**Hand-over after visit: spacesuit laboratory**

The customer tests pressurised spacesuits. Today people wear the suits and report how stiff they feel. The customer wants a life-size powered mannequin that wears the suit, bends it from inside, and reports angle and torque at each joint. They will take one a year.

**What it must do**
- Fit suits for wearers from 1.70 to 1.85 m tall, with its joints in line with the suit's.
- Move as a wearer does at trunk, neck, shoulder girdle, shoulders, elbows, wrists, hips, knees and ankles, including the twists of arm and thigh. The hands must grip.
- Reach at least 100° at the elbow, 100° forward at the shoulder, 80° forward at the hip and 90° at the knee.
- Overcome suit resistance of 25 N m at the shoulder, 11 N m at the elbow and 36 N m at the knee, with 2 kg held in each hand.
- Turn elbows and knees at 30° a second, with four motions running together.
- Read torque within 5%.
- Keep its limbs from dropping when the supply is cut.

**Limits**
- Mannequin no heavier than 100 kg.
- Nothing above 50 V inside the suit.
- The suit is closed at gloves and boots, so all services enter at the back of the head. Supplies and controls may stand in a cabinet alongside.
- In tests the customer's harness carries suit and mannequin, feet free. Bare, it must hang from a hoist.
- Between tests it stands indoors on its own support, on at most 600 x 600 mm of floor, and must not tip under a 100 N push at shoulder height.

**Our side**
We are a special-machinery builder with machining, grinding, sheet metal, welding, fitting and electrical benches. Outside suppliers cover casting, forging, moulding, printing, heat treatment, plating and the usual catalogue parts.

**Design reasoning**

**What the suit asks of each joint**

The suit's resistance is only part of the load, because the limb's own weight comes on top. I estimate 7 kg for an arm and 14 kg for a leg. With the arm level, the shoulder sees 25 N m from the suit, 7 × 9.81 × 0.30 = 21 from the arm and 2 × 9.81 × 0.64 = 12.5 from the hand's load: about 58 N m. The elbow needs about 24 N m and the knee about 55.

Counting the motions gives three in the trunk, two in the neck, nine in each arm with its girdle and grip, and six in each leg. That makes 35.

**Oil, because the joints are small and strong**

An electric knee at 146 N m and 40°/s needs 100 W. A 4,000 rpm motor would need about 600:1 of gearing, plus a brake, inside a leg 120 mm across, and the same again at the other joints. Compressed air at 0.7 MPa in the knee actuator I chose would give 18 N m, half of what the suit alone asks. Oil at 6.9 MPa gives 182 N m there, and a closed valve holds the limb without a brake.

A cylinder and crank suits the grip's 80°, but its lever falls to nothing at the ends of a ±90° arm twist. So 33 joints get rotary vane actuators directly on their axes. Two vanes would double the torque, but in the twist size they leave only about 90° of travel. I use one.

**Eight chambers for 33 joints**

Ideal torque is pressure × width × (bore² − hub²) / 8. I count on 80% of it.

| Joints | Bore × width, mm | Rated N m |
|---|---|---|
| Wrists, neck turn | 31 × 28 | 15 |
| Elbows, arm and thigh twists, girdle swing, ankle pitch, nod | 51 × 25 | 37 |
| Shoulders | 57 × 30 | 58 |
| Girdle lift | 51 × 50 | 75 |
| Ankle roll | 40 × 48 | 38 |
| Knees, hip abduction, trunk lean | 72 × 48 | 146 |
| Hip flexion, trunk twist | 104 × 22 | 152 |
| Trunk bend | 72 × 58 | 176 |

The hip flexion size is wide and flat: 40.5 mm over its walls against 64 for the knee's, so two fit side by side in the pelvis. A straight leg held level asks it for about 55 N m.

Housings and shafts are 42CrMo4, turned and milled from bar. The shaft's output square is the tight spot. On the girdle lift, 93 N m on an 11 mm square is 93,000 / (0.208 × 11³) = 336 N/mm² of shear, before any notch effect and the end screw's hole. The square and its root are therefore induction hardened, and its flats then ground. Whether that covers notch, hole and fatigue needs a sum of its own before release. Vane and abutment carry compression-moulded nitrile seals, which need moulds of their own for each chamber size. That is why knees, hip abduction and trunk lean share one chamber.

**Reading the suit and not the seals**

Oil pressure would be the easy torque signal, but it includes seal and bush friction, which I put at up to 20%. Instead the driven link rides on its own rolling bearings, and torque reaches it only through a steel cantilever with strain gauges. The cantilever is tight on the shaft's square, 0.5 mm clear of the link, and pinned to it at the tip.

At the knee, 36 N m over 44 mm is 820 N. With 15 mm of lever to the gauge and a 16 × 8 neck (341 mm³), that gives 36 N/mm², or about 170 microstrain, which is readable. At the full 182 N m the neck's root sees 255 N/mm². The trunk bend's beam is the worst, with about 400 at 220 N m, and its fatigue life is still to be calculated. A potentiometer on the rear of each shaft reads the angle.

Seventeen joints carry their link on two sealed ball bearings. The other sixteen hang it on one nose, where a crossed roller bearing takes the tilt.

**Growing without moving the joints out of line**

One long slide in the legs would set the height but leave the knee out of line with the suit's. I split the adjustment: 52 mm in each thigh and each shank, 50 in the trunk and 50 in the neck. The forearms slide 24 mm.

Screws alone would not hold the legs. Two M6 clamps 28 mm apart, at 9 kN each and a friction of 0.2, resist 50 N m a bar, while the knee can put 91 N m on each. So a 12 mm tongue on the inner bar runs in a groove of the outer one. At full length it bears at about 95 N/mm² in the thigh and at most 140 in the shank, inside the 275 or so at which 6061-T6 yields.

**Valves in the belly, services through the head**

Valves in the console would mean 70 tubes to connect for each test. In the arms there is no room: the 73 mm actuator fills a sleeve bored to 74. The 35 valves therefore sit in four manifolds round the waist, and only two oil hoses and five electrical sockets enter the head. The unions differ in size and the sockets in keying, so none can be crossed.

Two headers in the head, one for pressure and one for return, join eight hoses to the manifolds. From there 3.2 mm nylon tubes run two to an actuator, with slack loops at the valves and across the joints. I found no stock valve small enough, so we make body, sleeve and spool and buy the voice coil, which runs at 24 V.

**A hand with one piston**

A 10 mm piston gives 434 N after losses. Through a 7 mm crank it closes all four fingers together, with at least 2.1 N m. Hanging 2 kg at the fingertip joint, 68 mm out, takes 1.3 N m. Cords curl the tips. The thumb is set by pins and not driven.

**Frame, skin and making one a year**

No casting pattern pays at this volume. Plates are laser cut and then bored, blocks are milled, and sleeves are bored from tube. Pelvis and hip plates are C45 steel, most of the rest 6061, with 7075 in the more slender shoulder pieces. Head shell and face are printed in PA12, which needs no mould for their free form. The left leg has a rolled 0.8 mm skin; the right leg is open.

Bare ribs and oil fittings would chafe the spacesuit, so a bought quilted diver's undersuit, with gloves and socks, goes over the mannequin. I allow 2 kg for it. Its own stiffness is measured first, without the spacesuit, and taken off the readings.

**Standing and hanging**

The stand is a 600 mm square, 12 mm plate with a post behind the hips and an arm under the pelvis, held by four M6 screws. The front edge lies 276 mm ahead of the hips. Tipping forward takes (890 N × 0.276 + 333 N × 0.300) / 1.48, about 233 N at the shoulder. For hoisting, breast and spine plates have two sling holes each. The slings are 4 mm wire rope; if only two of the four carried the 890 N, each would pull 550 N, and such rope breaks at about 8 kN.

**Building and servicing it**

Actuators, valves and calibrated beams are built on the bench. Then come pelvis, legs, belly, chest, arms and neck. Tubes and leads are run at full stature, and the head goes on last. Beams come off with a puller. The potentiometers of hip flexion, shoulder flexion and girdle swing can be changed only with the actuator off.

**Check against the brief**

The model does not yet have the changes called for below: it still has the smaller shoulder chambers and the single-vane girdle lift. Nor does it show the oversuit.

- Stature 1.70 to 1.85 m: met, about 1.68 to 1.88 m.
- Joints in line with the suit's: not shown. The upper arm is fixed at 290 mm. I have to ask the customer for the suit's joint spacings; if its elbows shift with size, the upper arm needs a slide too.
- Motions: met, 35 driven, with the grip among them.
- Ranges: met at the joints, with elbow 120°, shoulder 120°, hip 90° and knee 100°. Looms are to be tested at full stature.
- Elbow and knee torque: met when holding or moving slowly, with 37 and 146 N m rated against 24 and 55. At speed it depends on the pressure losses below.
- Shoulder torque: missed. The need of 58 N m uses all of the rating and leaves nothing to move the arm with. The next chamber up, the girdle lift's, is 64 mm over its walls instead of 44, and I kept the shoulder short. Held out sideways, the loaded arm also takes about 71 of the girdle lift's 75 N m, before the collar's own weight. Before release the shoulder's chambers must grow in bore, not in length. The girdle lift has no room for either, but it turns only 30°, so it must get a second vane in a shorter chamber, on a thicker shaft and square. Bores, shaft and square still have to be worked out, and with them the saddles, cheeks and caps that fit round them.
- 2 kg grip: to be tested. The torque is enough with the load at the fingertip joints, but the cords' fixings are unproven, and the pull on them is yet to be calculated.
- Speed: to be tested. Both knees at 40°/s and both hips at 30°/s take 3.9 of the 10 L/min planned. But even at 30°/s the knee's 13.8 cm³/s passes a valve opening of about 0.45 mm², at some 30 m/s, on its way in and again on its way out, which will cost pressure. That loss, with the tubes' own, has to be worked out before release; if it leaves the knee under 55 N m, metering holes and tubes must grow.
- Torque within 5%: to be tested, after calibration.
- Supply cut: to be tested. The valves centre and lock the oil, so a limb can only creep as its spool or its actuator's seals leak. The spool covers its metering holes by only 0.05 mm, so the rate of creep must be calculated first, and the overlap enlarged if limbs would sink.
- Mass: to be tested by weighing. I count on 90.7 kg bare and 2 kg of oversuit, which leaves 7.3 kg for what the stronger actuators and the other changes named here add.
- Voltage: met, 24 V.
- Services at the back of the head: met.
- Harness in tests: open. The customer must tell us where it bears on the mannequin, and the parts beneath must then be checked for that load.
- Hanging bare from a hoist: met, by the four sling holes and a spreader 600 mm square, 500 mm above them. With the left girdle fully forward and raised, a chest panel that began 40 mm out from the girdle's axis would reach 13 mm across a sling, and its edge could cut it under load. So the panel begins at 69 mm, with its inner rib at 73, and the sling's middle passes 8 mm clear of the edge.
- Floor space and tipping: met, on a base 600 mm square and at about 233 N with the limbs at rest. Arms and legs held level take off 152 N m and leave about 130 N, where a base 508 mm square on the same centre would leave about 76. Bending the trunk 45° with loaded arms out and legs level takes 176 + 2 × 55 = 286 N m of the 345 that hold it up. That leaves only about 40 N, so on the stand the legs must stay down while the trunk is bent. The feet clear the plate by 77 mm at middle leg length and by 29 mm at the longest; on a post 50 mm shorter the longest legs would not fit. That is with the feet level: at the longest, toes pointed down by more than about 10° meet the plate.

Weak spots still open:
- Bending the trunk 45° with both loaded arms held out uses the whole 176 N m. Nothing is left for the suit, so that chamber must grow, unless the customer agrees to keep the arms down in waist tests. I have yet to ask.
- Bare ribs and oil fittings need the oversuit to protect the spacesuit. Whether a stock size goes over shoulders and hands, and stays in place as they move, is to be tried. If none does, ribs and fittings need covers of their own.

design.py (build123d, millimetres) builds the pieces and their assembly, and ends with product, the parts list, where each made piece names the folder of its shop programs. Part 1 of 6:

FILE: design.py
"""A hydraulic torque gauge in human shape, on its stand.

The dummy faces -y and its own left is +x. Pieces are drawn for the left side, limbs hanging straight,
each about the joint that its link turns on."""
import math
from contextlib import contextmanager
from functools import cache
from itertools import groupby, pairwise
from typing import NamedTuple

from build123d import *


X, Y, Z = Vector(1, 0, 0), Vector(0, 1, 0), Vector(0, 0, 1)
BOTH = (1, -1)
ON_BASE = (Align.CENTER, Align.CENTER, Align.MIN)
CUT, COMMON = Mode.SUBTRACT, Mode.INTERSECT

# ---------------------------------------------------------------- skeleton
SOLE_Z = 88  # so high that the longest legs clear the stand's plate
ANKLE = Vector(102, 0, 175)
KNEE = Vector(ANKLE.X, 0, 600)
HIP = Vector(0, 0, 1012)  # on the flexion axis
WAIST = Vector(0, 0, 1130)  # on the bend axis
CHEST = Vector(0, 0, 1380)  # at the deck
GIRDLE = Vector(38, 0, 1495)
SHOULDER = Vector(184, 0, 1482)
ARM_OFFSET, UPPER_ARM, FOREARM = 33, 290, 250
ELBOW = SHOULDER + (ARM_OFFSET, 0, -UPPER_ARM)
WRIST = ELBOW + (0, 0, -FOREARM)
NECK = Vector(0, -16, 1584)
HEAD = NECK + (0, 0, 78)  # rim of the shell
# thigh, shank, trunk and neck slide, and set the stature from 1676 to 1880
LEG_SLIDE, TRUNK_SLIDE, NECK_SLIDE, FOREARM_SLIDE = (-28, 24), (-20, 30), (-26, 24), (-12, 12)
SKIN = 0.8
LEAD_IN = 0.5

STANCE = {
    "": {"trunk twist": 12, "trunk length": -5, "neck length": -24, "neck nod": -2, "neck turn": -15},
    "R": {"girdle swing": 24, "girdle lift": -9, "shoulder flexion": -8, "shoulder abduction": 34, "arm twist": -26, "elbow": 1, "forearm length": 11,
          "forearm twist": -74,
          "wrist": 6, "grip": 6, "hip flexion": -1},
    "L": {"girdle swing": 3, "girdle lift": 6, "shoulder flexion": -13, "shoulder abduction": 33, "arm twist": 13, "elbow": 20, "forearm twist": -38,
          "wrist": 16, "grip": 6, "hip abduction": 1},
}

# ---------------------------------------------------------------- screws and holes
# Screws, bearing nuts and potentiometers are set in removable thread locker; the clamp screws of the slides are left dry.
PITCH = {3: 0.5, 4: 0.7, 5: 0.8, 6: 1.0, 8: 1.25}
CLEAR = {3: 3.4, 4: 4.5, 5: 5.5, 6: 6.6}
KEY = {"cap": {3: 2.5, 4: 3, 5: 4, 6: 5}, "sunk": {3: 2, 4: 2.5, 5: 3, 6: 4, 8: 5}, "button": {3: 2, 4: 2.5, 5: 3, 6: 4}}
CAP_HEAD = {3: 5.5, 4: 7, 5: 8.5, 6: 10}
BUTTON_HEAD = {3: 5.7, 4: 7.6, 5: 9.5, 6: 10.5}
SUNK_HEAD, BUTTON_HEIGHT = 2.24, 0.55  # times the thread
LENGTHS = (6, 8, 10, 12, 14, 16, 18, 20, 22, 25, 30, 35, 40, 45, 50, 55)
POINT = 0.3  # a drill's cone, times its diameter
PIN_FIT = 0.02  # by which a reamed hole is tight or free on its dowel
TONGUE_H, TONGUE_PLAY, TONGUE_CLEAR = 2.5, 0.05, 0.1  # a tongue that takes torque: its height, its play on the flanks, and its room to the groove's floor


class Bore(NamedTuple):
    """One line of a piece's hole table."""
    at: Vector
    into: Vector
    d: float
    depth: float
    kind: str = "drill"  # drill, ream, seat (bored, with a lead-in), flat (flat bottom) or tap
    blind: bool = False
    sink: float = 0  # countersink diameter
    pitch: float = 0
    thread: float = 0  # full thread depth


HOLE_TABLE = []  # filled while a piece is built


@cache
def turned(*profile):
    """A solid of revolution about z through (radius, z) points."""
    with BuildPart() as solid:
        with BuildSketch(Plane.XZ):
            Polygon(*profile, align=None)
        revolve(axis=Axis.Z)
    return solid.part


def holes(spots, into, d, depth, kind="drill", blind=False, sink=0, pitch=0, thread=0):
    core = d - pitch
    rows = [(0, 0), (sink / 2, 0), (d / 2, (sink - d) / 2)] if sink else [(0, 0), (d / 2, 0)]
    if kind == "tap" and thread < depth:
        rows += [(d / 2, thread), (core / 2, thread), (core / 2, depth)]
    else:
        rows += [(d / 2, depth)]
    rows += [(0, depth + POINT * core * (blind and kind not in ("flat", "seat")))]
    with Locations(*[Plane(Vector(spot), z_dir=into).location for spot in spots]):
        add(turned(*rows), mode=CUT)
    HOLE_TABLE.extend(Bore(Vector(spot), into, d, depth, kind, blind, sink, pitch, thread) for spot in spots)


def tapped(spots, into, m, bite, through=0, pitch=None, sink=0):
    """Tapped 1.5 pitches past the screw's tip and drilled 2 more, or right through."""
    pitch = pitch or PITCH[m]
    thread = through or bite + 1.5 * pitch
    holes(spots, into, m, through or thread + 2 * pitch, "tap", not through, sink, pitch, thread)


class Screws(NamedTuple):
    """Like screws that enter at spots, pass grip of metal, and bite up to bite into the next piece."""
    kind: str
    m: int
    spots: list
    into: Vector
    grip: float
    bite: float
    sunk: float = 0  # counterbore depth

    @property
    def length(self):
        return max(n for n in LENGTHS if n <= self.grip - self.sunk + self.bite + 0.01)

    def moved(self, place):
        place = place if isinstance(place, Location) else Pos(place)
        return self._replace(spots=[carried(place, spot) for spot in self.spots], into=aimed(place, self.into))

    def clearance(self):
        if self.sunk:
            holes(self.spots, self.into, CAP_HEAD[self.m] + 1, self.sunk, "flat", True)
        seats = [Vector(spot) + self.into * self.sunk for spot in self.spots]
        holes(seats, self.into, CLEAR[self.m], self.grip - self.sunk, sink=SUNK_HEAD * self.m * (self.kind == "sunk"))

    def threads(self, through=0, sink=0):
        tapped([Vector(spot) + self.into * self.grip for spot in self.spots], self.into, self.m, self.length - self.grip + self.sunk, through, sink=sink)

    def both_sides(self):
        return self, self.moved(HALF_TURN)


class Dowels(NamedTuple):
    """They take the torque that crosses a screwed joint: tight in the outer plate, and a push fit in the piece behind it."""
    d: float
    length: float
    spots: list
    into: Vector
    grip: float

    moved, both_sides = Screws.moved, Screws.both_sides

    def tight(self, blind=False):
        if blind:
            holes([Vector(spot) + self.into * self.grip for spot in self.spots], -self.into, self.d - PIN_FIT, self.grip + 0.7, "ream", True)
        else:
            holes(self.spots, self.into, self.d - PIN_FIT, self.grip, "ream")

    def free(self):
        holes([Vector(spot) + self.into * self.grip for spot in self.spots], self.into, self.d + PIN_FIT, self.length - self.grip + 0.7, "ream", True)


HALF_TURN = Rot(0, 0, 180)


def carried(place, point):
    return (place * Pos(Vector(point))).position


def aimed(place, way):
    return carried(place, way) - place.position


def polar(radius, degrees, z=0):
    return Vector(radius * math.cos(math.radians(degrees)), radius * math.sin(math.radians(degrees)), z)


def radial_screws(kind, m, radius, z, angles, grip, bite):
    return [Screws(kind, m, [polar(radius, a, z)], -polar(1, a), grip, bite) for a in angles]


# ---------------------------------------------------------------- sketch helpers
def at_x(x):
    """Sketch plane in (y, z)."""
    return Plane.YZ.offset(x)


def at_y(y):
    """Sketch plane in (x, z); it extrudes toward -y."""
    return Plane.XZ.offset(-y)


def at_z(z):
    return Plane.XY.offset(z)


def either(half):
    return -half, half


def middle(span):
    return sum(span) / 2


def extent(span):
    return span[1] - span[0]


def block(x, y, z, mode=Mode.ADD):
    with Locations((middle(x), middle(y), middle(z))):
        Box(extent(x), extent(y), extent(z), mode=mode)


def patch(u, v, radius=0, mode=Mode.ADD):
    with Locations((middle(u), middle(v))):
        RectangleRounded(extent(u), extent(v), radius, mode=mode) if radius else Rectangle(extent(u), extent(v), mode=mode)


def disc(centre, radius, mode=Mode.ADD):
    with Locations(tuple(centre)[:2]):
        Circle(radius, mode=mode)


def outline(*corners):
    """A face through corners (u, v) or (u, v, radius)."""
    with BuildSketch() as sketch:
        Polygon(*[c[:2] for c in corners], align=None)
        for u, v, radius in (c for c in corners if len(c) > 2):
            fillet(sketch.vertices().sort_by_distance((u, v, 0))[0], radius)
    face = sketch.face()
    return face if face.normal_at().Z > 0 else -face


def symmetric(*corners):
    """The same from its right half, listed from the bottom up."""
    return outline(*corners, *[(-c[0], *c[1:]) for c in corners[::-1]])


def wrapped(*circles):
    """The face that a belt takes round circles (u, v, radius), listed anticlockwise."""
    runs = []
    for (u0, v0, r0), (u1, v1, r1) in zip(circles, circles[1:] + circles[:1]):
        out = math.degrees(math.atan2(v1 - v0, u1 - u0) - math.acos((r0 - r1) / math.hypot(u1 - u0, v1 - v0)))
        runs.append((Vector(u0, v0) + polar(r0, out), Vector(u1, v1) + polar(r1, out), out))
    with BuildSketch() as sketch:
        with BuildLine():
            for (start, end, out), following in zip(runs, runs[1:] + runs[:1]):
                Line(start, end)
                TangentArc(end, following[0], tangent=polar(1, out + 90))
        make_face()
    return sketch.face()


def blend(sketch, radius, where):
    """Rounds those corners of a sketch, in its own (u, v), for which where holds."""
    fillet([v for v in sketch.vertices() if where(v.X, v.Y)], radius)


def other_hand(part):
    """The mirror image of a piece, with its hole table."""
    HOLE_TABLE[:] = [h._replace(at=flipped(h.at), into=flipped(h.into)) for h in HOLE_TABLE]
    return mirror(part, Plane.YZ)


def flipped(point):
    return Vector(-point.X, point.Y, point.Z)


# ---------------------------------------------------------------- vane actuators
OIL = 6.9  # MPa, of a thin mineral oil
EFFICIENCY = 0.8  # what seals and bushes leave of the torque
END_PLAY, TIP_PLAY, RUN_PLAY = 0.06, 0.2, 0.04  # vane to end walls; on diameter: vane, journals
ABUTMENT_PLAY = 0.2  # between the end walls, so that the cover seats on the housing first; its seals close the gap
LAND, LAND_PLAY, NOSE_PLAY = 1, 0.05, 0.3  # the reamed land behind a shaft seal, so close that the ring cannot extrude; the nose is relieved beyond it
BUSH_SUNK = 0.1  # a shaft bush on its shoulder lies this far under the end wall
SPIGOT, COVER_CORD, COVER_GLAND, LIP_LEAD = 3, 1.5, (1.2, 1.8), 0.4  # the cover's O-ring; its gland, radial and axial; the seals' lead-in to the bore
SLIT, SEAL_T, SEAL_BAND, SEAL_SQUEEZE = 2, 1.5, 2.5, 0.3  # seals of vane and abutment: squeezed 12%, their grooves 85% full
SEAL_GROOVE = SEAL_BAND - SEAL_SQUEEZE
STOP_CIRCLE, OVERTRAVEL = 25, 1  # radius of the stop pins in a chamber; degrees past the range
RACE_GAP, RING_NUT_T, NUT_PITCH, PEG_D = 0.5, 2.5, 0.75, 1.5  # what turns to what stands, round a bearing; its two nuts
BEAM_GAP, END_RECESS = 0.5, 2.2  # a beam to its link; the shaft's end under the beam's face
PORT_M, PORT_THREAD, FITTING_HEX, FITTING_H = 5, 4, 7, 8
FITTING_NECKS = {"Tube fitting": 0, "Long tube fitting": 5, "Tall tube fitting": 20}
POT_M, POT_THREAD, POT_L, SPINDLE, SPINDLE_IN, SPINDLE_SPRING = 6, 3, 6, 3, 4, 0.06  # the spindle's split end is sprung open by so much
GAUGE, GROOVE_W = (4, 3, 0.3), 7


class HubSeal(NamedTuple):
    """A PTFE ring that fills the end wall from bush to hub rim, so that the seals of vane and abutment end on it. An O-ring presses it on the hub."""
    width: float
    thickness: float
    cord: float
    depth: float  # of the gland


class Bearing(NamedTuple):
    """A sealed, full-complement airframe ball bearing, in the inch sizes of MS27646. The beam's force returns through it, so its drag must not reach the reading."""
    name: str
    bore: float
    outside: float
    window: float  # in the link's lip, which bears on the outer ring only
    kilonewtons: float  # static
    grams: tuple  # outer ring, inner ring
    width: float = 6.35
    proud: float = 0.4  # the inner ring, at each side
    press: tuple = (0.01, 0.02)  # on the boss (k6), in the link (N7); together they take 0.02 of the 0.03 radial play

    @property
    def boss(self):
        return self.bore + self.press[0]

    @property
    def seat(self):
        return self.outside - self.press[1]

    @property
    def rollers(self):
        return (self.bore + self.outside) / 2, 2.4

    @property
    def inner(self):
        return self._replace(width=self.width + 2 * self.proud)


class Shafting(NamedTuple):
    """What actuators with one shaft size share."""
    name: str
    d: float
    bush: tuple  # outside, length
    cord: float
    gland: tuple  # diameter, width; smaller than the bush, which stops on the step
    hub_seal: HubSeal
    bearing: Bearing  # of a link, on each boss
    stub: float  # length of the rear boss
    gap: float  # link to actuator
    plate: float  # link thickness
    pot: float


SMALL = Shafting("S", 8, (11, 5), 1.5, (10.4, 2), HubSeal(1.5, 0.8, 1, 1.6), Bearing("B538DD", 15.88, 26.99, 24, 14.6, (8, 6)), 5.8, 1.7, 6, 13)
MEDIUM = Shafting("M", 14, (18, 7), 1.8, (17, 2.4), SMALL.hub_seal, Bearing("B540DD", 22.23, 33.34, 30, 18.8, (13, 10)), 6.8, 1.7, 6, 22)
LARGE = Shafting("L", 20, (24, 10), 1.8, (23, 2.4), HubSeal(2, 1, 1.5, 2.2), Bearing("B541DD", 26.99, 38.1, 35, 22, (15, 12)), 8.8, 1, 8, 22)
CHEEK_R = 21  # of a link round a medium bearing


class Beam(NamedTuple):
    """A cantilever: tight on the shaft's square, clear of the link, and pinned to it at its tip."""
    name: str
    square: float
    hub: float  # radius
    length: float  # of the hub
    neck: float
    thickness: float
    reach: float
    tip: float  # radius
    pin: tuple  # diameter, length, depth in the link
    eye: tuple  # the pin's bush: outside, length
    end_m: int
    root: float  # radius at the root of the shaft's square
    puller_m: int
    boss: tuple = ()  # an octagon round the hub, in place of the ears: across its flats, length

    @property
    def gauge_at(self):
        return middle(((self.boss[0] / 2 if self.boss else self.hub) + 1, self.reach - self.tip))

    @property
    def lead_in(self):
        """Of the square hole; it clears the radius on the shaft."""
        return self.root + 0.1

    @property
    def puller_at(self):
        return self.hub + 0.5 + self.puller_m / 2

    def boss_outline(self):
        half, flat = self.boss[0] / 2, self.boss[0] / 4
        return symmetric((flat, -half), (half, -flat), (half, flat), (flat, half))


BEAM_S = Beam("S", 6.5, 7.5, 10, 6, 5, 18, 5.5, (4, 10, 4.5), (5.5, 4), 4, 0.2, 3)
BEAM_M = Beam("M", 11, 11.5, 13, 12, 6, 27, 7, (6, 12, 4.7), (8, 4), 6, 0.5, 4)
BEAM_L = Beam("L", 15, 16, 15, 16, 8, 44, 10, (8, 16, 7.5), (10, 6), 8, 0.5, 4)


class Race(NamedTuple):
    """The crossed roller bearing of a link that rides on one nose alone. It takes the limb's tilt with too little drag for the beam to read."""
    name: str
    bore: float  # h5 on the nose
    outside: float  # H7 in the link
    width: float
    rollers: tuple  # their circle, diameter
    kilonewtons: float  # static
    grams: tuple  # outer ring, inner ring
    inner: float  # outside of what clamps the inner ring
    outer: float  # bore of what clamps the outer ring
    nut: float  # thickness, on the nose
    floor: float  # of the link, over the bearing

    @property
    def thread(self):
        """Of the ring nut."""
        return self.outside + 1

    @property
    def top(self):
        """Of the bearing, from the link's near face."""
        return RING_NUT_T + self.width

    @property
    def depth(self):
        return self.top + self.floor

    @property
    def window(self):
        """In the link's floor, round the nose nut."""
        return self.inner + 2 * RACE_GAP

    def seat_profile(self):
        """From the link's near face to its floor: the ring nut's thread, the seat, and a relief over the inner ring."""
        steps = ((self.thread, 0, RING_NUT_T + 1), (self.outside, RING_NUT_T + 1, self.top), (self.outer, self.top, self.top + RACE_GAP))
        return [(d / 2, z) for d, *span in steps for z in span] + [(self.window / 2, self.top + RACE_GAP)]


RACE_S = Race("S", 20, 36, 8, (27.7, 2.8), 3.1, (23.6, 16.4), 27, 30, 4.5, 5)
RACE_M = Race("M", 30, 55, 10, (42.1, 3.8), 8.36, (70.7, 49.3), 39, 47, 4.5, 5)
RACE_L = Race("L", 40, 65, 10, (52, 3.8), 10.6, (92.7, 67.3), 47.5, 56, 3, 3.5)
CORNERS, LOBE_CORNER = (45, 135, 225, 315), 6


class Size(NamedTuple):
    """An actuator: shaft along z, output at +z, abutment and ports toward -y, origin in the middle of the chamber."""
    name: str
    shaft: Shafting
    beam: Beam
    bore: float
    width: float
    wall: float  # each end
    flats: float
    outside: float
    screws: tuple  # of the cover: thread, circle, angles
    rear: tuple  # four holes in its back: thread, circle, angle of the first
    vane: float
    root: float  # radius at the vane's root
    abutment: float  # half angle
    dowel: tuple
    ports: tuple  # x, z
    mount_m: int
    mount_x: float
    mount_rows: tuple
    mount_ways: tuple = (X, Y, -X, -Y)
    facets: tuple = ()  # if it is a drum with these only, beside the ports' flat: degrees from the vane's side, distance from the axis
    lobe: tuple = ()  # if it reaches further on one side: how far, and the radius of the corner beside the ports
    bevel: tuple = (0, 0)  # on the rear rim: radial, axial
    front_bevel: tuple = (0, 0)  # on the rim under the cover
    port_flat: float = 0  # by which the housing's flat is cut deeper at the ports, so that the fittings seal on it all round
    pins: tuple = ()  # dowel holes in the flats beside that of the ports: across, along
    lid: float = 0  # by which the cover is thicker than the rear wall
    rear_boss: float = 0  # if no link rides on it, and it stiffens the wall
    race: Race = None  # if the link rides on the nose alone, not on both bosses
    travel: float = 0  # if pins in the chamber stop the vane
    seals: str = ""  # these three are named where they are not this size's own
    cover: str = ""
    rotor: str = ""

    @property
    def hub(self):
        return self.shaft.bush[0] + 2 * self.shaft.hub_seal.width

    @property
    def half(self):
        return self.width / 2 + self.wall

    @property
    def front(self):
        """The cover's face."""
        return self.half + self.lid

    @property
    def tail(self):
        """End of the rear boss."""
        return self.half + self.shaft.stub

    @property
    def cheek(self):
        """The link's near face, and that which the beam lies over."""
        near = self.front + (RACE_GAP if self.race else self.shaft.gap)
        return near, near + (self.race.depth if self.race else self.shaft.plate)

    @property
    def nose(self):
        return self.cheek[1] - 0.2

    @property
    def rim(self):
        """Radius of the cover."""
        return self.outside / 2 - self.front_bevel[0]

    @property
    def bushed(self):
        """The beam's pin turns in a bush of the link. Else it is pressed into the link as well: a short beam's tip turns so little that the pin only twists."""
        return bool(self.race) or self.shaft is LARGE

    @property
    def mouth(self):
        return self.width / 2 + SPIGOT

    @property
    def spigot(self):
        """Tight in the bore at any pressure, so that no oil reaches the O-ring's gland and runs round it to the other chamber."""
        return self.bore + round(0.015 + self.bore / 2000, 2)

    @property
    def port_face(self):
        return self.flats / 2 - self.port_flat

    @property
    def bush_end(self):
        return self.width / 2 + BUSH_SUNK + self.shaft.bush[1]

    @property
    def seal_end(self):
        return self.bush_end + self.shaft.gland[1]

    @property
    def inset(self):
        """How far the beam's hub reaches into the nose."""
        return self.beam.length - self.beam.thickness if self.race else 0

    @property
    def shoulder(self):
        """Where the beam's hub sits."""
        return self.cheek[1] + BEAM_GAP - self.inset

    @property
    def dowel_at(self):
        return Vector(0, -(self.bore + self.hub) / 4, 0)

    @property
    def stops(self):
        angle = self.travel / 2 + OVERTRAVEL + math.degrees(math.asin((self.vane + self.dowel[0]) / 2 / STOP_CIRCLE))
        return [polar(STOP_CIRCLE, 90 + s * angle) for s in BOTH if self.travel]

    @property
    def torque(self):
        return OIL * self.width * (self.bore ** 2 - self.hub ** 2) / 8000

    @property
    def cover_name(self):
        return f"{'Threaded' if self.race else 'Actuator'} cover {self.cover or self.name}"

    @property
    def beam_name(self):
        return f"Gauge beam {self.beam.name}{' inset' if self.race else ''}"

    def cover_screws(self):
        m, circle, angles = self.screws
        return Screws("sunk", m, [polar(circle / 2, a, self.front) for a in angles], -Z, self.front - self.mouth, m + 2)

    def rear_spots(self):
        _, circle, angle = self.rear
        return [polar(circle / 2, a + s * angle, -self.half) for a in (0, 180) for s in BOTH]

    def section(self):
        half = self.flats / 2
        if self.lobe:
            reach, corner = self.lobe
            with BuildSketch() as lobed:
                Circle(reach)
                patch((-half, self.outside), either(half), mode=COMMON)
                add(outline((-half, -half, LOBE_CORNER), (reach, -half, corner), (reach, 0), (0, half), (-half, half, LOBE_CORNER)))
            return lobed.face()
        if not self.facets:
            return symmetric((half, -half), (half, half))
        with BuildSketch() as drum:
            Circle(self.outside)
            for angle, distance in ((180, half), *[(s * a, r) for a, r in self.facets for s in BOTH]):
                with PolarLocations(distance + self.outside, 1, 90 + angle):
                    Rectangle(2 * self.outside, 2 * self.outside, mode=CUT)
        return drum.face()

    def port_spots(self):
        return [Vector(s * self.ports[0], -self.port_face, self.ports[1]) for s in BOTH]

    def flat_dowels(self, way, grip=6):
        return Dowels(4, 10, [way * (self.flats / 2 + grip) + Vector(0, *self.pins) * s for s in BOTH], -way, grip)


SIZE_A = Size("A", SMALL, BEAM_S, 31, 28, 5.5, 38, 48, (3, 39, CORNERS), (3, 39, 45), 6, 4, 18, (3, 32), (7.5, 7), 3, 10.5, (0,), pins=(10, 9))
SIZE_B = Size("B", MEDIUM, BEAM_M, 51, 25, 7, 60, 73, (5, 61, CORNERS), (4, 62, 45), 9, 6, 20, (4, 30), (11.5, 8), 5, 16.5, (0,))
SIZE_C = Size("C", MEDIUM, BEAM_M, 57, 30, 7, 66, 79, (4, 68, [a + s * 10 for a in CORNERS for s in BOTH]), (), 10, 6, 16, (4, 35), (12.5, 9.5), 5, 18, (0,),
              bevel=(11, 11))  # the bevel clears the girdle's saddle when the shoulder drops
SIZE_D = Size("D", LARGE, BEAM_L, 72, 48, 8, 84, 104, (6, 88, CORNERS), (6, 88, 45), 12, 10, 20, (6, 55), (16, 0), 6, 23, (-17, 17))
SIZE_E = Size("E", LARGE, BEAM_L, 104, 22, 8, 126, 128, (5, 115, [(k + 0.5) * 360 / 16 for k in range(16)]), (5, 115, 22.5), 24, 10, 10, (6, 28), (14, -5), 0, 0, (), (),
              port_flat=2, lid=2.5, rear_boss=44, race=RACE_L)
SIZE_F = SIZE_B._replace(name="F", width=50, dowel=(4, 55), rear=(), bevel=(11.5, 20), cover="B")  # the bevel lets both shoulders swing right forward
SIZE_G = SIZE_D._replace(name="G", width=58, dowel=(6, 65), cover="D")
KNEE_DRUM = SIZE_D._replace(name="K", screws=(5, 82, [90 + (k - 3.5) * 41.5 for k in range(8)]), rear=(), mount_x=22, mount_rows=(-12, 12), mount_ways=(-Y,), travel=100,
                            outside=100, facets=((124.5, 44.5), (83, 47.5)), bevel=(9, 20), front_bevel=(3, 18), beam=BEAM_L._replace(name="K", boss=(46, 12)), seals="D")
HIP_BLOCK = SIZE_D._replace(name="H", outside=132, lobe=(52, LOBE_CORNER), mount_ways=(Y, -Y), seals="D", cover="D", rotor="D")
SKINNED_HIP_BLOCK = HIP_BLOCK._replace(outside=118, lobe=(52, 29))  # the thigh's skin swings over its corner
NOSED_A = SIZE_A._replace(race=RACE_S, rotor="A long")
NOSED_B = SIZE_B._replace(race=RACE_M, rotor="B long")
NOSED_C = SIZE_C._replace(race=RACE_M, rotor="C long")
NOSED_T = NOSED_B._replace(race=RACE_L._replace(floor=RACE_M.floor), beam=BEAM_M._replace(name="T", reach=33), cover="T")  # the knee's torque crosses it as a tilt
NOSED_R = NOSED_B._replace(name="R", bore=40, width=48, flats=47, outside=62, screws=(4, 51, CORNERS), rear=(), dowel=(4, 55), ports=(9.5, 18), mount_m=4, mount_x=13,
                           mount_rows=(-14, 14), mount_ways=(Y,), rotor="")  # long and slim, to lie on the instep
SIZES = (SIZE_A, SIZE_B, SIZE_C, SIZE_D, SIZE_E, SIZE_F, SIZE_G, KNEE_DRUM, NOSED_A, NOSED_B, NOSED_C, NOSED_T, NOSED_R)


def spigot_end(r, end):
    return [(r, end - LEAD_IN), (r - LEAD_IN, end)]


def nose_profile(size):
    """From the cover's rim out over its nose: (radius, distance from the middle)."""
    r = size.shaft.bearing.boss / 2
    if not size.race:
        return [(size.rim, size.front), (r, size.front), *spigot_end(r, size.nose)]
    r, collar, seat = size.race.bore / 2, size.race.inner / 2, size.cheek[0] + RING_NUT_T
    return [(size.rim, size.front), (collar, size.front), (collar, seat), (r, seat), *spigot_end(r, size.nose)]


def nose_bore(size):
    """From the nose's end in to the shaft's land, with room for an inset beam."""
    room, relief, land = size.beam.hub + BEAM_GAP, (size.shaft.d + NOSE_PLAY) / 2, (size.shaft.d + LAND_PLAY) / 2
    mouth = [(room, size.nose), (room, size.shoulder - BEAM_GAP), (relief, size.shoulder - BEAM_GAP)] if size.race else [(relief, size.nose)]
    return [*mouth, (relief, size.seal_end + LAND), (land, size.seal_end + LAND)]


def rear_profile(size):
    """From the housing's rear boss out to its rim."""
    r, rim = (size.rear_boss or size.shaft.bearing.boss) / 2, size.outside / 2
    boss = [(a, -z) for a, z in spigot_end(r, size.tail)[::-1]]
    return [*boss, (r, -size.half), *dict.fromkeys([(rim - size.bevel[0], -size.half), (rim, size.bevel[1] - size.half)])]


def front_profile(size):
    """From the housing's mouth out to its rim."""
    return list(dict.fromkeys([(size.rim, size.mouth), (size.outside / 2, size.mouth - size.front_bevel[1])]))


def seat_profile(size):
    """From the chamber out through the hub seal's gland, the bush seat and the shaft seal's gland."""
    shaft, wall = size.shaft, size.width / 2
    r, floor, gland = shaft.bush[0] / 2, wall + shaft.hub_seal.depth, shaft.gland[0] / 2
    return [(size.hub / 2, wall), (size.hub / 2, floor), (r + 0.3, floor), (r, floor + 0.3), (r, size.bush_end), (gland, size.bush_end), (gland, size.seal_end),
            ((shaft.d + LAND_PLAY) / 2, size.seal_end)]


def chamber_profile(size):
    r, gland, step = size.bore / 2, size.bore / 2 + COVER_GLAND[0], size.mouth - COVER_GLAND[1]
    return [(gland + 0.3, size.mouth), (gland, size.mouth - 0.3), (gland, step), (r + LIP_LEAD, step), (r, step - LIP_LEAD), (r, -size.width / 2)]


def spigot_profile(size):
    """Its edge stays square: a chamfer would let oil round the vane's corner."""
    r = size.spigot / 2
    return [(r, size.width / 2), (r, size.mouth), (size.rim, size.mouth)]


def dowel_holes(size, end):
    """For the abutment's dowel and the stop pins."""
    holes([spot + Z * end * size.width / 2 for spot in (size.dowel_at, *size.stops)], Z * end, size.dowel[0] + PIN_FIT, (size.dowel[1] - size.width) / 2 + 0.7, "ream", True)


def make_housing(size):
    floor = -size.seal_end - LAND
    with BuildPart() as housing:
        add(turned((0, floor), (0, -size.tail), *rear_profile(size), *front_profile(size)[::-1], *chamber_profile(size), *[(r, -z) for r, z in seat_profile(size)],
                   ((size.shaft.d + LAND_PLAY) / 2, floor)))
        extrude(size.section(), amount=2 * size.tail, both=True, mode=COMMON)
        if size.port_flat:
            block(either(size.outside), (-size.outside, -size.port_face), either(size.tail), CUT)
        tapped([-Z * size.tail], Z, POT_M, 0, through=size.tail + floor)
        size.cover_screws().threads()
        if size.rear:
            tapped(size.rear_spots(), Z, size.rear[0], size.rear[0] + 2)
        dowel_holes(size, -1)
        for way in size.mount_ways:
            tapped([way * size.flats / 2 + Z.cross(way) * s * size.mount_x + Z * z for s in BOTH for z in size.mount_rows], -way, size.mount_m,
                   size.mount_m + 1 * (size.shaft is SMALL))
        if size.pins:
            for way in (X, -X):
                size.flat_dowels(way).free()
        port = size.port_face - math.sqrt((size.bore / 2) ** 2 - (size.ports[0] + PORT_M / 2) ** 2)
        holes(size.port_spots(), Y, PORT_M, port + 0.5, "tap", pitch=PITCH[PORT_M], thread=PORT_THREAD + 1)
    return housing.part


def make_cover(size):
    """It goes on over a thimble, which leads its O-ring past the shaft's square. Its screws draw the spigot home; a pull on the shaft takes it off."""
    with BuildPart() as cover:
        add(turned(*seat_profile(size)[::-1], *spigot_profile(size), *nose_profile(size), *nose_bore(size)))
        extrude(size.section(), amount=2 * size.nose, both=True, mode=COMMON)
        size.cover_screws().clearance()
        dowel_holes(size, 1)
    return cover.part


def shaft_profile(size):
    """Rear end to output end; the vane is milled from the large diameter."""
    r, rotor, w = (size.shaft.d - RUN_PLAY) / 2, (size.bore - TIP_PLAY) / 2, (size.width - END_PLAY) / 2
    rear = -size.seal_end - LAND + 0.3
    return [(r - LEAD_IN, rear), (r, rear + LEAD_IN), (r, -w), (rotor, -w), (rotor, w), (r, w), *spigot_end(r, size.shoulder + size.beam.length - END_RECESS)]


def end_screw(size):
    """Draws the beam onto the square, and keeps it on its shoulder. Its thread ends short of the square's root."""
    m = size.beam.end_m
    return Screws("sunk", m, [Z * (size.shoulder + size.beam.length)], -Z, END_RECESS, m + 4 - END_RECESS)


def square_waste(size, stock, root):
    """What is milled from round the square. With stops, it is turned by half the travel, so that the vane swings evenly between them."""
    side = size.beam.square + PIN_FIT + 2 * stock
    with BuildPart() as waste:
        with BuildSketch(at_z(size.shoulder)):
            Circle(size.shaft.d)
            Rectangle(side, side, rotation=size.travel / 2, mode=CUT)
        extrude(amount=size.beam.length)
        if root:
            fillet(waste.edges().group_by(Axis.Z)[0].filter_by(GeomType.LINE), root)
    return waste.part


def make_vane_shaft(size, stock=0):
    """The square and its root are induction hardened; its flats and the journals are ground. With stock, it is the blank for the square."""
    profile = shaft_profile(size)
    with BuildPart() as shaft:
        add(turned((0, profile[0][1]), *profile, (0, profile[-1][1])))
        with BuildSketch() as rotor:
            Circle(size.hub / 2)
            patch(either(size.vane / 2), (0, size.bore))
            blend(rotor, size.root + 0.5, lambda u, v: 0 < v < size.hub / 2 and abs(u) < size.vane)
        extrude(amount=2 * size.nose, both=True, mode=COMMON)
        add(square_waste(size, stock, 0 if stock else size.beam.root), mode=CUT)
        block(either(SLIT / 2), (size.hub / 2, size.bore), either(size.width), CUT)
        end_screw(size).threads(sink=SUNK_HEAD * size.beam.end_m - 2 * END_RECESS + 0.3)  # the head bears on the beam only
        holes([Z * profile[0][1]], Z, SPINDLE, SPINDLE_IN + 1.5, "ream", True)
    return shaft.part


def vane_core(size):
    return (size.hub / 2 + SEAL_GROOVE, size.bore / 2 - SEAL_GROOVE), either(size.width / 2 - SEAL_GROOVE)


def make_vane_seal(size):
    """A moulded nitrile frame in the vane's slit, which wipes the bore and both ends."""
    with BuildPart() as seal:
        with BuildSketch(at_x(0)):
            patch((size.hub / 2 - SEAL_SQUEEZE, size.bore / 2 + SEAL_SQUEEZE), either(size.width / 2 + SEAL_SQUEEZE))
            patch(*vane_core(size), mode=CUT)
        extrude(amount=SEAL_T / 2, both=True)
    return seal.part


def make_seal_core(size):
    """Backs the frame all round."""
    with BuildPart() as core:
        block(either(SEAL_T / 2), *vane_core(size))
    return core.part


def make_abutment_seal(size):
    """About the dowel. One rubs on the hub, one lies on the bore, and their legs meet the dowel at both ends."""
    reach = (size.bore - size.hub) / 4
    with BuildPart() as seal:
        with BuildSketch(at_x(0)):
            patch((size.dowel[0] / 2 - SEAL_SQUEEZE / 2, reach + SEAL_SQUEEZE), either(size.width / 2 + SEAL_SQUEEZE))
            patch((0, reach - SEAL_GROOVE), either(size.width / 2 - SEAL_GROOVE), mode=CUT)
        extrude(amount=SEAL_T / 2, both=True)
    return seal.part


def abutment_blank(size):
    with BuildPart() as blank:
        with BuildSketch():
            Circle(size.bore / 2 - RUN_PLAY)
            Circle((size.hub + TIP_PLAY) / 2 + RUN_PLAY, mode=CUT)
            add(outline((0, 0), *[tuple(polar(size.bore, -90 + s * size.abutment))[:2] for s in BOTH]), mode=COMMON)
        extrude(amount=(size.width - ABUTMENT_PLAY) / 2, both=True)
    return blank.part


def make_abutment(size):
    height, reach = size.width - ABUTMENT_PLAY, (size.bore - size.hub) / 4
    with BuildPart() as abutment:
        add(abutment_blank(size))
        with BuildSketch(at_x(0)):  # the seals' groove runs all round
            patch(either(size.bore), either(size.width))
            patch([size.dowel_at.Y + y for y in either(reach - SEAL_GROOVE)], vane_core(size)[1], mode=CUT)
        extrude(amount=SLIT / 2, both=True, mode=CUT)
        holes([size.dowel_at + Z * height / 2], -Z, size.dowel[0] - PIN_FIT, height, "ream")
    return abutment.part


def make_peg_nut(bore, outside, thickness):
    with BuildPart() as nut:
        add(make_ring(bore, outside, thickness))
        holes([(x, 0, thickness) for x in either((bore + outside) / 4)], -Z, PEG_D, thickness)
    return nut.part


def make_nose_nut(race):
    """Clamps the bearing's inner ring against the collar of the nose."""
    return make_peg_nut(race.bore, race.inner, race.nut)


def make_ring_nut(race):
    """Clamps the bearing's outer ring against the floor of the link."""
    return make_peg_nut(race.outer, race.thread, RING_NUT_T)


def make_gauge_beam(size):
    """Takes the torque from the shaft's square to the link; its neck carries the strain gauges.

    A bridge puller takes it off by the threads in its two ears, bearing on the shaft's end, so that no force crosses the neck.
    """
    beam, m = size.beam, size.beam.puller_m
    with BuildPart() as cantilever:
        with BuildSketch(at_z(size.inset)) as shape:
            disc((0, beam.reach), beam.tip)
            patch(either(beam.neck / 2), (0, beam.reach))
            if beam.boss:
                add(beam.boss_outline())
            else:
                Circle(beam.hub + 0.5)
                SlotCenterToCenter(2 * beam.puller_at, 2 * m)
                blend(shape, 2.2, lambda u, v: abs(abs(v) - m) < 0.01 and abs(u) < beam.puller_at - 0.01)
            blend(shape, 3 if beam.boss else max(beam.neck / 4, 2.2), lambda u, v: abs(abs(u) - beam.neck / 2) < 0.01)
        extrude(amount=beam.thickness)
        if beam.boss:
            extrude(beam.boss_outline(), amount=beam.boss[1])
        Cylinder(beam.hub, beam.length, align=ON_BASE)
        holes([Z * beam.length], -Z, beam.square - 0.5, beam.length, sink=SUNK_HEAD * beam.end_m)
        Box(beam.square, beam.square, beam.length, align=ON_BASE, mode=CUT)
        with BuildSketch():
            Rectangle(beam.square + 2 * beam.lead_in, beam.square + 2 * beam.lead_in)
        extrude(amount=beam.lead_in, taper=45, mode=CUT)
        face, into = (beam.length, -Z) if size.inset else (0, Z)
        tapped([(x, 0, face) for x in either(beam.puller_at)], into, m, 0, through=beam.boss[1] if beam.boss else beam.thickness)
        holes([(0, beam.reach, size.inset + beam.thickness)], -Z, beam.pin[0] - PIN_FIT, beam.thickness, "ream")
    return cantilever.part


class Drive(NamedTuple):
    """An actuator in its link's coordinates."""
    size: Size
    at: Vector
    out: Vector  # the way its shaft points
    ports: Vector
    arm: Vector  # the way its beam points
    axis: Vector  # the joint's positive sense
    range: tuple
    speed: float  # degrees a second
    inverted: bool = False  # the housing moves and the shaft stands
    fitting: str = "Tube fitting"  # where a plate or block lies on its ports, a longer one brings the nut clear of it

    @property
    def place(self):
        return Plane(self.at, x_dir=self.out.cross(self.ports), z_dir=self.out).location

    def along(self, z):
        return self.at + self.out * z

    def arm_place(self, z=0):
        """z along the shaft, y along the beam."""
        return Plane(self.along(z), x_dir=self.arm.cross(self.out), z_dir=self.out).location

    @property
    def cheek(self):
        return self.size.cheek

    def moved(self, shift):
        return self._replace(at=self.at + shift)

    def flat_screws(self, way, kind, grip, sunk=0):
        size = self.size
        spots = [self.along(z) + way * (size.flats / 2 + grip) + self.out.cross(way) * s * size.mount_x for s in BOTH for z in size.mount_rows]
        return Screws(kind, size.mount_m, spots, -way, grip, size.mount_m + 1 * (size.shaft is SMALL), sunk)

    def rear_screws(self, kind, grip, sunk=0):
        m = self.size.rear[0]
        return Screws(kind, m, [carried(self.place, spot - Z * grip) for spot in self.size.rear_spots()], self.out, grip, m + 2, sunk)

    def seat(self, end=1, room=0):
        """In a link: the bore for its bearing, and on the output end that for the beam's pin or its bush. With room, it is closed at that depth."""
        shaft, beam, race = self.size.shaft, self.size.beam, self.size.race
        if race:
            with Locations(self.arm_place(self.cheek[0])):
                add(turned((0, 0), *race.seat_profile(), (race.window / 2, race.depth), (0, race.depth)), mode=CUT)
        else:
            bearing, face = shaft.bearing, [self.along(end * self.cheek[0])]
            holes(face, self.out * end, bearing.window, room or shaft.plate, "flat" if room else "drill", bool(room))
            holes(face, self.out * end, bearing.seat, bearing.proud + bearing.width - shaft.gap, "seat", True, bearing.outside + 2 * LEAD_IN)
        if end > 0:
            eye = beam.eye[0] if self.size.bushed else beam.pin[0] - PIN_FIT
            holes([self.along(self.cheek[1]) + self.arm * beam.reach], -self.out, eye, beam.pin[2] + 1 if race else shaft.plate, "ream", bool(race))

    def beam_pocket(self, depth, open_end=False):
        """Over the floor of a link: the nose nut passes through it, and the beam lies in it."""
        beam = self.size.beam
        with BuildSketch(self.arm_place(self.cheek[1])) as pocket:
            Circle(self.size.race.window / 2 + 1)
            add(symmetric((beam.tip + 1, 0), (beam.tip + 1, beam.reach * (1 + open_end) + beam.tip + 1, beam.tip)))
        extrude(pocket.sketch, amount=depth, dir=self.out, mode=CUT)

    def lead_groove(self, depth):
        """Across a saddle whose pocket the next actuator shuts."""
        beam = self.size.beam
        groove = self.arm_place(self.cheek[1] + 1) * symmetric(*[(4 * beam.reach, beam.gauge_at + y) for y in either(GROOVE_W / 2)])
        extrude(groove, amount=depth, dir=self.out, mode=CUT)

    def boss_room(self, depth):
        """In the plate that carries the housing by its back: round the boss, the potentiometer and a tool for it."""
        holes([self.along(-self.size.half - depth)], self.out, (self.size.rear_boss or self.size.shaft.pot + 3) + 1, depth, "flat")

    def fitting_room(self, depth):
        holes([carried(self.place, spot) + self.ports * depth for spot in self.size.port_spots()], -self.ports, FITTING_HEX + 2, depth)


SADDLE_R, SADDLE_T = 33, 25  # round a medium bearing; over bearing and beam
SADDLE_HALF, LUG_H, SADDLE_SCREW_Y = SIZE_B.cheek[0], 12, 21.5
SADDLE = Drive(NOSED_B, -Z * NOSED_B.cheek[0], Z, -Y, Y, Z, (), 0)


def saddle_screws(plate):
    return Screws("sunk", 4, [(SADDLE_HALF + plate, y, RACE_M.depth + LUG_H / 2) for y in either(SADDLE_SCREW_Y)], -X, plate, 6).both_sides()


def make_saddle():
    """Turns on the nose of a size B actuator and houses its beam. The two cheeks of the next joint stand on its floor, against its lugs."""
    with BuildPart() as saddle:
        Cylinder(SADDLE_R, RACE_M.depth + LUG_H, align=ON_BASE)
        for s in BOTH:
            block(sorted((s * SADDLE_HALF, s * 2 * SADDLE_R)), either(SADDLE_R), (RACE_M.depth, 2 * SADDLE_T), CUT)
        block(either(SADDLE_R), either(BEAM_M.hub), (RACE_M.depth, 2 * SADDLE_T), CUT)
        SADDLE.beam_pocket(LUG_H, open_end=True)
        SADDLE.seat()
        for screws in saddle_screws(MEDIUM.plate):
            screws.threads()
    return saddle.part


def saddle_place(drive):
    return drive.arm_place(drive.cheek[0])


def cheek_screws(drive, plate, way):
    """Those of a saddle's screws that enter from the side way."""
    return max((s.moved(saddle_place(drive)) for s in saddle_screws(plate)), key=lambda s: -s.into.dot(way))


# ---------------------------------------------------------------- bought parts
def make_screw(kind, m, length):
    tip = min(0.12 * m, 0.6)
    shank = [(0, -length), (m / 2 - tip, -length), (m / 2, tip - length)]
    top = {"cap": m, "sunk": 0, "button": BUTTON_HEIGHT * m}[kind]
    with BuildPart() as screw:
        if kind == "cap":
            add(turned(*shank, (m / 2, 0), (CAP_HEAD[m] / 2, 0), (CAP_HEAD[m] / 2, 0.9 * m), (0.45 * CAP_HEAD[m], m), (0, m)))
        elif kind == "sunk":
            add(turned(*shank, (m / 2, (1 - SUNK_HEAD) * m / 2), (SUNK_HEAD * m / 2, 0), (0, 0)))
        else:
            r = BUTTON_HEAD[m] / 2
            add(turned(*shank, (m / 2, 0), (r, 0), (r, 0.15 * top), (0.8 * r, 0.6 * top), (0.5 * r, top), (0, top)))
        with BuildSketch(at_z(top)):
            RegularPolygon(KEY[kind][m] / 2, 6, major_radius=False)
        extrude(amount=-(0.55 if kind == "cap" else 0.35) * m, mode=CUT)
    return screw.part


def make_ring(bore, outside, length):
    with BuildPart() as ring:
        Cylinder(outside / 2, length, align=ON_BASE)
        Cylinder(bore / 2, length, align=ON_BASE, mode=CUT)
    return ring.part


def make_set_screw(m, length):
    with BuildPart() as screw:
        add(turned((0, -length), (0.38 * m, -length), (m / 2, 0.12 * m - length), (m / 2, 0), (0, 0)))
        with BuildSketch():
            RegularPolygon(m / 4, 6, major_radius=False)
        extrude(amount=-0.6 * m, mode=CUT)
    return screw.part


def make_o_ring(bore, cord):
    with BuildPart() as ring:
        Torus((bore + cord) / 2, cord / 2)
    return ring.part


def make_dowel(d, length):
    with BuildPart() as dowel:
        Cylinder(d / 2, length, align=ON_BASE)
        chamfer(dowel.edges().filter_by(GeomType.CIRCLE), d / 10)
    return dowel.part


def make_fitting(m, thread, hexagon, height, tube, neck=0):
    """Straight compression fitting with its nut."""
    top = height + neck
    with BuildPart() as fitting:
        add(turned((0, -thread), (m / 2, -thread), (m / 2, 0), (0.42 * hexagon, 0), (0.42 * hexagon, top), (0, top)))
        for z in (0, top - height / 2):
            with BuildSketch(at_z(z)):
                RegularPolygon(hexagon / 2, 6, major_radius=False)
            extrude(amount=0.38 * height)
        add(turned((0, -thread), (tube / 4, -thread), (tube / 4, top - height / 2), (tube / 2, top - height / 2), (tube / 2, top), (0, top)), mode=CUT)
    return fitting.part


def make_outer_ring(race):
    """The V is the track of the rollers or balls."""
    r, pitch, track, mid = race.outside / 2, race.rollers[0] / 2 + 0.25, 0.7 * race.rollers[1], race.width / 2
    with BuildPart() as ring:
        add(turned((pitch, 0), (r - LEAD_IN, 0), (r, LEAD_IN), *spigot_end(r, race.width), (pitch, race.width), (pitch, mid + track), (pitch + track, mid),
                   (pitch, mid - track)))
    return ring.part


def make_inner_ring(race):
    r, pitch, track, mid = race.bore / 2, race.rollers[0] / 2, 0.7 * race.rollers[1], race.width / 2
    with BuildPart() as ring:
        add(turned((r + LEAD_IN, 0), (pitch - 0.25, 0), (pitch - 0.25, mid - track), (pitch, mid - track), (pitch + track, mid), (pitch, mid + track),
                   (pitch - 0.25, mid + track), (pitch - 0.25, race.width), (r + LEAD_IN, race.width), (r, race.width - LEAD_IN), (r, LEAD_IN)))
    return ring.part


def make_pot_case(d):
    r, bore = d / 2, SPINDLE / 2 + 0.05
    with BuildPart() as case:
        add(turned((bore, -POT_THREAD), (POT_M / 2, -POT_THREAD), (POT_M / 2, 0), (r, 0), (r, POT_L - 1.5), (0.7 * r, POT_L - 1.5), (0.7 * r, POT_L), (bore, POT_L)))
    return case.part


def make_pot_spindle():
    """Its split end springs into the shaft, and slips there under a screwdriver in the slot at its back: so the zero is set, and so it pulls out."""
    tip, back = -POT_THREAD - 0.5 - SPINDLE_IN, POT_L - 0.2
    r, split = (SPINDLE + SPINDLE_SPRING) / 2, tip + SPINDLE_IN
    with BuildPart() as spindle:
        add(turned((0, tip), (r - 0.3, tip), (r, tip + 0.3), (r, split - 1), (SPINDLE / 2, split), (SPINDLE / 2, back), (0, back)))
        for span in ((tip, split + 1), (back - 1, back)):
            block(either(0.3), either(SPINDLE), span, CUT)
    return spindle.part


def make_strain_gauge():
    with BuildPart() as gauge:
        Box(*GAUGE, align=ON_BASE)
    return gauge.part


# ---------------------------------------------------------------- stand
# Bare, it hangs upright by 4 mm wire rope from a spreader 600 square, 500 over the sling eyes of sternum and spine plate: the four legs pass outside head and umbilical.
# In a suit the slings are off, and the test rig's harness carries suit and dummy together.
BASE, BASE_T, BASE_Y = 600, 12, 24
POST, POST_WALL, POST_Y = 32, 3, 135
STAND_ARM_Y, STAND_ARM_Z = (-38, POST_Y + POST / 2 + 6), (-84, -64)  # from the hip axis
POST_L = HIP.Z + STAND_ARM_Z[0] - BASE_T


def make_stand_base():
    with BuildPart() as base:
        with BuildSketch(), Locations((0, BASE_Y)):
            RectangleRounded(BASE, BASE, 6)
        extrude(amount=BASE_T)
        holes([(0, POST_Y, BASE_T)], -Z, 12, BASE_T)  # vents the post
    return base.part


def make_stand_post():
    with BuildPart() as post:
        with BuildSketch():
            RectangleRounded(POST, POST, POST_WALL + 1)
            RectangleRounded(POST - 2 * POST_WALL, POST - 2 * POST_WALL, 1, mode=CUT)
        extrude(amount=POST_L)
    return post.part

def make_stand_arm():
    with BuildPart() as arm:
        with BuildSketch(at_z(STAND_ARM_Z[0])):
            add(symmetric((POST / 2, STAND_ARM_Y[0], 4), (POST / 2, POST_Y / 2), (POST / 2 + 6, POST_Y - POST), (POST / 2 + 6, STAND_ARM_Y[1], 4)))
        extrude(amount=extent(STAND_ARM_Z))
        for screws in STAND_SCREWS:
            screws.clearance()
    return arm.part


# ---------------------------------------------------------------- pelvis, about the hip flexion axis
HIP_FLEX = Drive(SIZE_E, X * 34, X, Y, -Z, -X, (-15, 90), 30)
WEB_X = (5, HIP_FLEX.at.X - SIZE_E.half)
PELVIS_HALF, PELVIS_R, PELVIS_BACK, PELVIS_TOP_Z = 52, 67, 62, (64, 76)
COVER_T, COVER_WRAP, COVER_TOP, COVER_CORNER, COVER_NOTCH = 3, 72, 79, 9, (18, -48)
GUIDE_Z, GUIDE_L, GUIDE_D, GUIDE_BORE, GUIDE_FOOT = 22, 84, 16, 9, (30, 2.5)
TAB_X, TAB_Z, TAB_T = either(10), (PELVIS_TOP_Z[0] - 4, COVER_TOP), 2
COVER_Y = -PELVIS_R - COVER_T
BEND = Drive(SIZE_G, Vector(), X, Y, Z, X, (-15, 45), 20)  # about the waist
WEB_SCREWS = HIP_FLEX.rear_screws("sunk", extent(WEB_X))
PELVIS_TOP_SCREWS = [Screws("cap", 5, [(s * middle(WEB_X), y, PELVIS_TOP_Z[1]) for y in either(52)], -Z, extent(PELVIS_TOP_Z), 10, 6) for s in BOTH]
STAND_SCREWS = [Screws("cap", 6, [(s * middle(WEB_X), y, STAND_ARM_Z[0]) for y in (-6, 38)], Z, extent(STAND_ARM_Z), 10) for s in BOTH]
PELVIS_TIE = Screws("cap", 6, [(WEB_X[1], PELVIS_BACK - 8, STAND_ARM_Z[1] + 8)], -X, WEB_X[1] + WEB_X[0],
                    extent(WEB_X))  # holds the webs together off the stand
BEND_SCREWS = BEND.moved(WAIST - HIP).flat_screws(-Z, "sunk", extent(PELVIS_TOP_Z))
PELVIS_COVER_SCREWS = Screws("button", 5, [(x, COVER_Y, middle(PELVIS_TOP_Z)) for x in either(39)], Y, COVER_T, 9)
TAB_SCREW = Screws("button", 4, [(0, COVER_Y - TAB_T, middle(PELVIS_TOP_Z))], Y, COVER_T + TAB_T, 7)
GUIDE_SCREWS = Screws("button", 3, [(x, COVER_Y - GUIDE_FOOT[1], GUIDE_Z + z) for x in either(34) for z in either(11.5)], Y, GUIDE_FOOT[1], 3.5)


def make_pelvis_web(tie_thread=False):
    with BuildPart() as web:
        with BuildSketch(at_x(WEB_X[0])):
            Circle(PELVIS_R)
            patch((-PELVIS_R, PELVIS_BACK), (0, PELVIS_TOP_Z[0]))
            patch((0, PELVIS_BACK), (STAND_ARM_Z[1], 0))
            patch((-2 * PELVIS_R, PELVIS_BACK), (STAND_ARM_Z[1], PELVIS_TOP_Z[0]), mode=COMMON)
        extrude(amount=extent(WEB_X))
        HIP_FLEX.boss_room(extent(WEB_X))
        WEB_SCREWS.clearance()
        PELVIS_TOP_SCREWS[0].threads()
        STAND_SCREWS[0].threads()
        if tie_thread:
            tapped([Vector(PELVIS_TIE.spots[0]) - X * extent(WEB_X)], X, PELVIS_TIE.m, 0, through=extent(WEB_X))
        else:
            PELVIS_TIE._replace(grip=extent(WEB_X)).clearance()
    return web.part


def make_right_web():
    return other_hand(make_pelvis_web(tie_thread=True))


def make_pelvis_top():
    with BuildPart() as top:
        with BuildSketch(at_z(PELVIS_TOP_Z[0])):
            patch(either(PELVIS_HALF), (-PELVIS_R, PELVIS_BACK), 2)
        extrude(amount=extent(PELVIS_TOP_Z))
        for screws in (BEND_SCREWS, *PELVIS_TOP_SCREWS):
            screws.clearance()
        PELVIS_COVER_SCREWS.threads()
        TAB_SCREW.threads()
    return top.part


def make_pelvis_cover():
    with BuildPart() as cover:
        with BuildSketch(at_x(0)):
            Circle(PELVIS_R + COVER_T)
            Circle(PELVIS_R, mode=CUT)
            add(outline((0, 0), (-4 * PELVIS_R, 0), tuple(polar(4 * PELVIS_R, 180 + COVER_WRAP))[:2]), mode=COMMON)
            patch((COVER_Y, -PELVIS_R), (0, COVER_TOP))
        extrude(amount=PELVIS_HALF, both=True)
        with BuildSketch(at_y(0)):
            add(symmetric((PELVIS_HALF, -2 * PELVIS_R), (PELVIS_HALF, COVER_TOP - COVER_CORNER), (PELVIS_HALF - COVER_CORNER, COVER_TOP)))
        extrude(amount=2 * PELVIS_R, mode=COMMON)
        with BuildSketch(at_x(0)):  # notch for the stand's arm
            add(outline((0, 0), (0, -2 * PELVIS_R), tuple(polar(2 * PELVIS_R, COVER_NOTCH[1] - 90))[:2]))
        extrude(amount=COVER_NOTCH[0], both=True, mode=CUT)
        PELVIS_COVER_SCREWS.clearance()
        TAB_SCREW.clearance()
        GUIDE_SCREWS.threads(through=COVER_T)
    return cover.part


def make_pelvis_tab():
    with BuildPart() as tab:
        with BuildSketch(at_y(COVER_Y)):
            patch(TAB_X, TAB_Z, 1.5)
        extrude(amount=TAB_T)
        holes(TAB_SCREW.spots, Y, CLEAR[4], TAB_T)
    return tab.part


def guide_ridge():
    return at_y(0) * symmetric((GUIDE_L, GUIDE_Z - GUIDE_D / 2), (GUIDE_L, GUIDE_Z + GUIDE_D / 2))


def make_tube_guide():
    """Takes a lead across the front of the pelvis."""
    axis = COVER_Y - GUIDE_D / 2
    with BuildPart() as guide:
        with BuildSketch(at_x(0)):
            disc((axis, GUIDE_Z), GUIDE_D / 2)
            patch((axis, COVER_Y), (GUIDE_Z - GUIDE_D / 2, GUIDE_Z + GUIDE_D / 2))
            patch((COVER_Y - GUIDE_FOOT[1], COVER_Y), (GUIDE_Z - GUIDE_FOOT[0] / 2, GUIDE_Z + GUIDE_FOOT[0] / 2))
        extrude(amount=GUIDE_L / 2, both=True)
        holes([(-GUIDE_L / 2, axis, GUIDE_Z)], X, GUIDE_BORE, GUIDE_L)
        GUIDE_SCREWS.clearance()
    return guide.part


# ---------------------------------------------------------------- waist and belly, about the bend axis
LEAN = Drive(SIZE_D, Z * 106, -Y, X, Z, Y, (-20, 20), 20)
WAIST_PLATE_Z = (54, LEAN.at.Z - SIZE_D.flats / 2)
WAIST_CHEEK_R, WAIST_HALF = 25, 30
WAIST_RING_Z, TRUNK_HALF, TRUNK_CORNER = (28, 40), (106, 104), 86
WAIST_WINDOW, WAIST_NOTCH = (87, 88, 70), (95, 26)  # the notches clear the bend's beam when the trunk leans
BULKHEAD_HALF, BULKHEAD_TOP, BULKHEAD_ARCH = 101, 168, (62, 58)
POST_W, POST_T, POST_TOP, SLIDE_W, SLIDE_T = 30, 10, 182, 30, 6
POST_FOOT, POST_STEP = (27, 48, 68), 104  # half width of the flared foot, and the heights between which it narrows; under the step a post is 2 wider each side
TRUNK_CLAMPS, SLOT_PLAY = (148, 170), 0.2
MANIFOLD_X, MANIFOLD_Z, MANIFOLD = 57, 41, (58, 36, 128)
VALVE_COLUMN, VALVE_ROW, VALVE_PITCH = 13.5, 14, 25
VALVE_M, VALVE_D, VALVE_H, VALVE_RIM, VALVE_NOSE, VALVE_THREAD = 20, 24, 14, 1.5, 30, 6
VALVE_SLOT = (5, 6)  # four notches in its head take a pin socket no wider than the head: diameter, length
VALVE_PORTS = [Vector(x, 0, VALVE_H) for x in either(5.5)]
# No stock valve is this small, so the maker builds them
VALVE_END, VALVE_WASHER, VALVE_RELIEF_D, VALVE_RING = -28.5, 1.5, 18.4, (-21, 14.6, 1.5)  # the O-ring between pressure and return: height, groove diameter, cord
LINER_D, LINER_Z, BOND_PLAY, CHANNEL = 10, (-19, 8.5), 0.04, (2, 1.4)  # the sleeve; a channel in each side leads to a port: width, depth
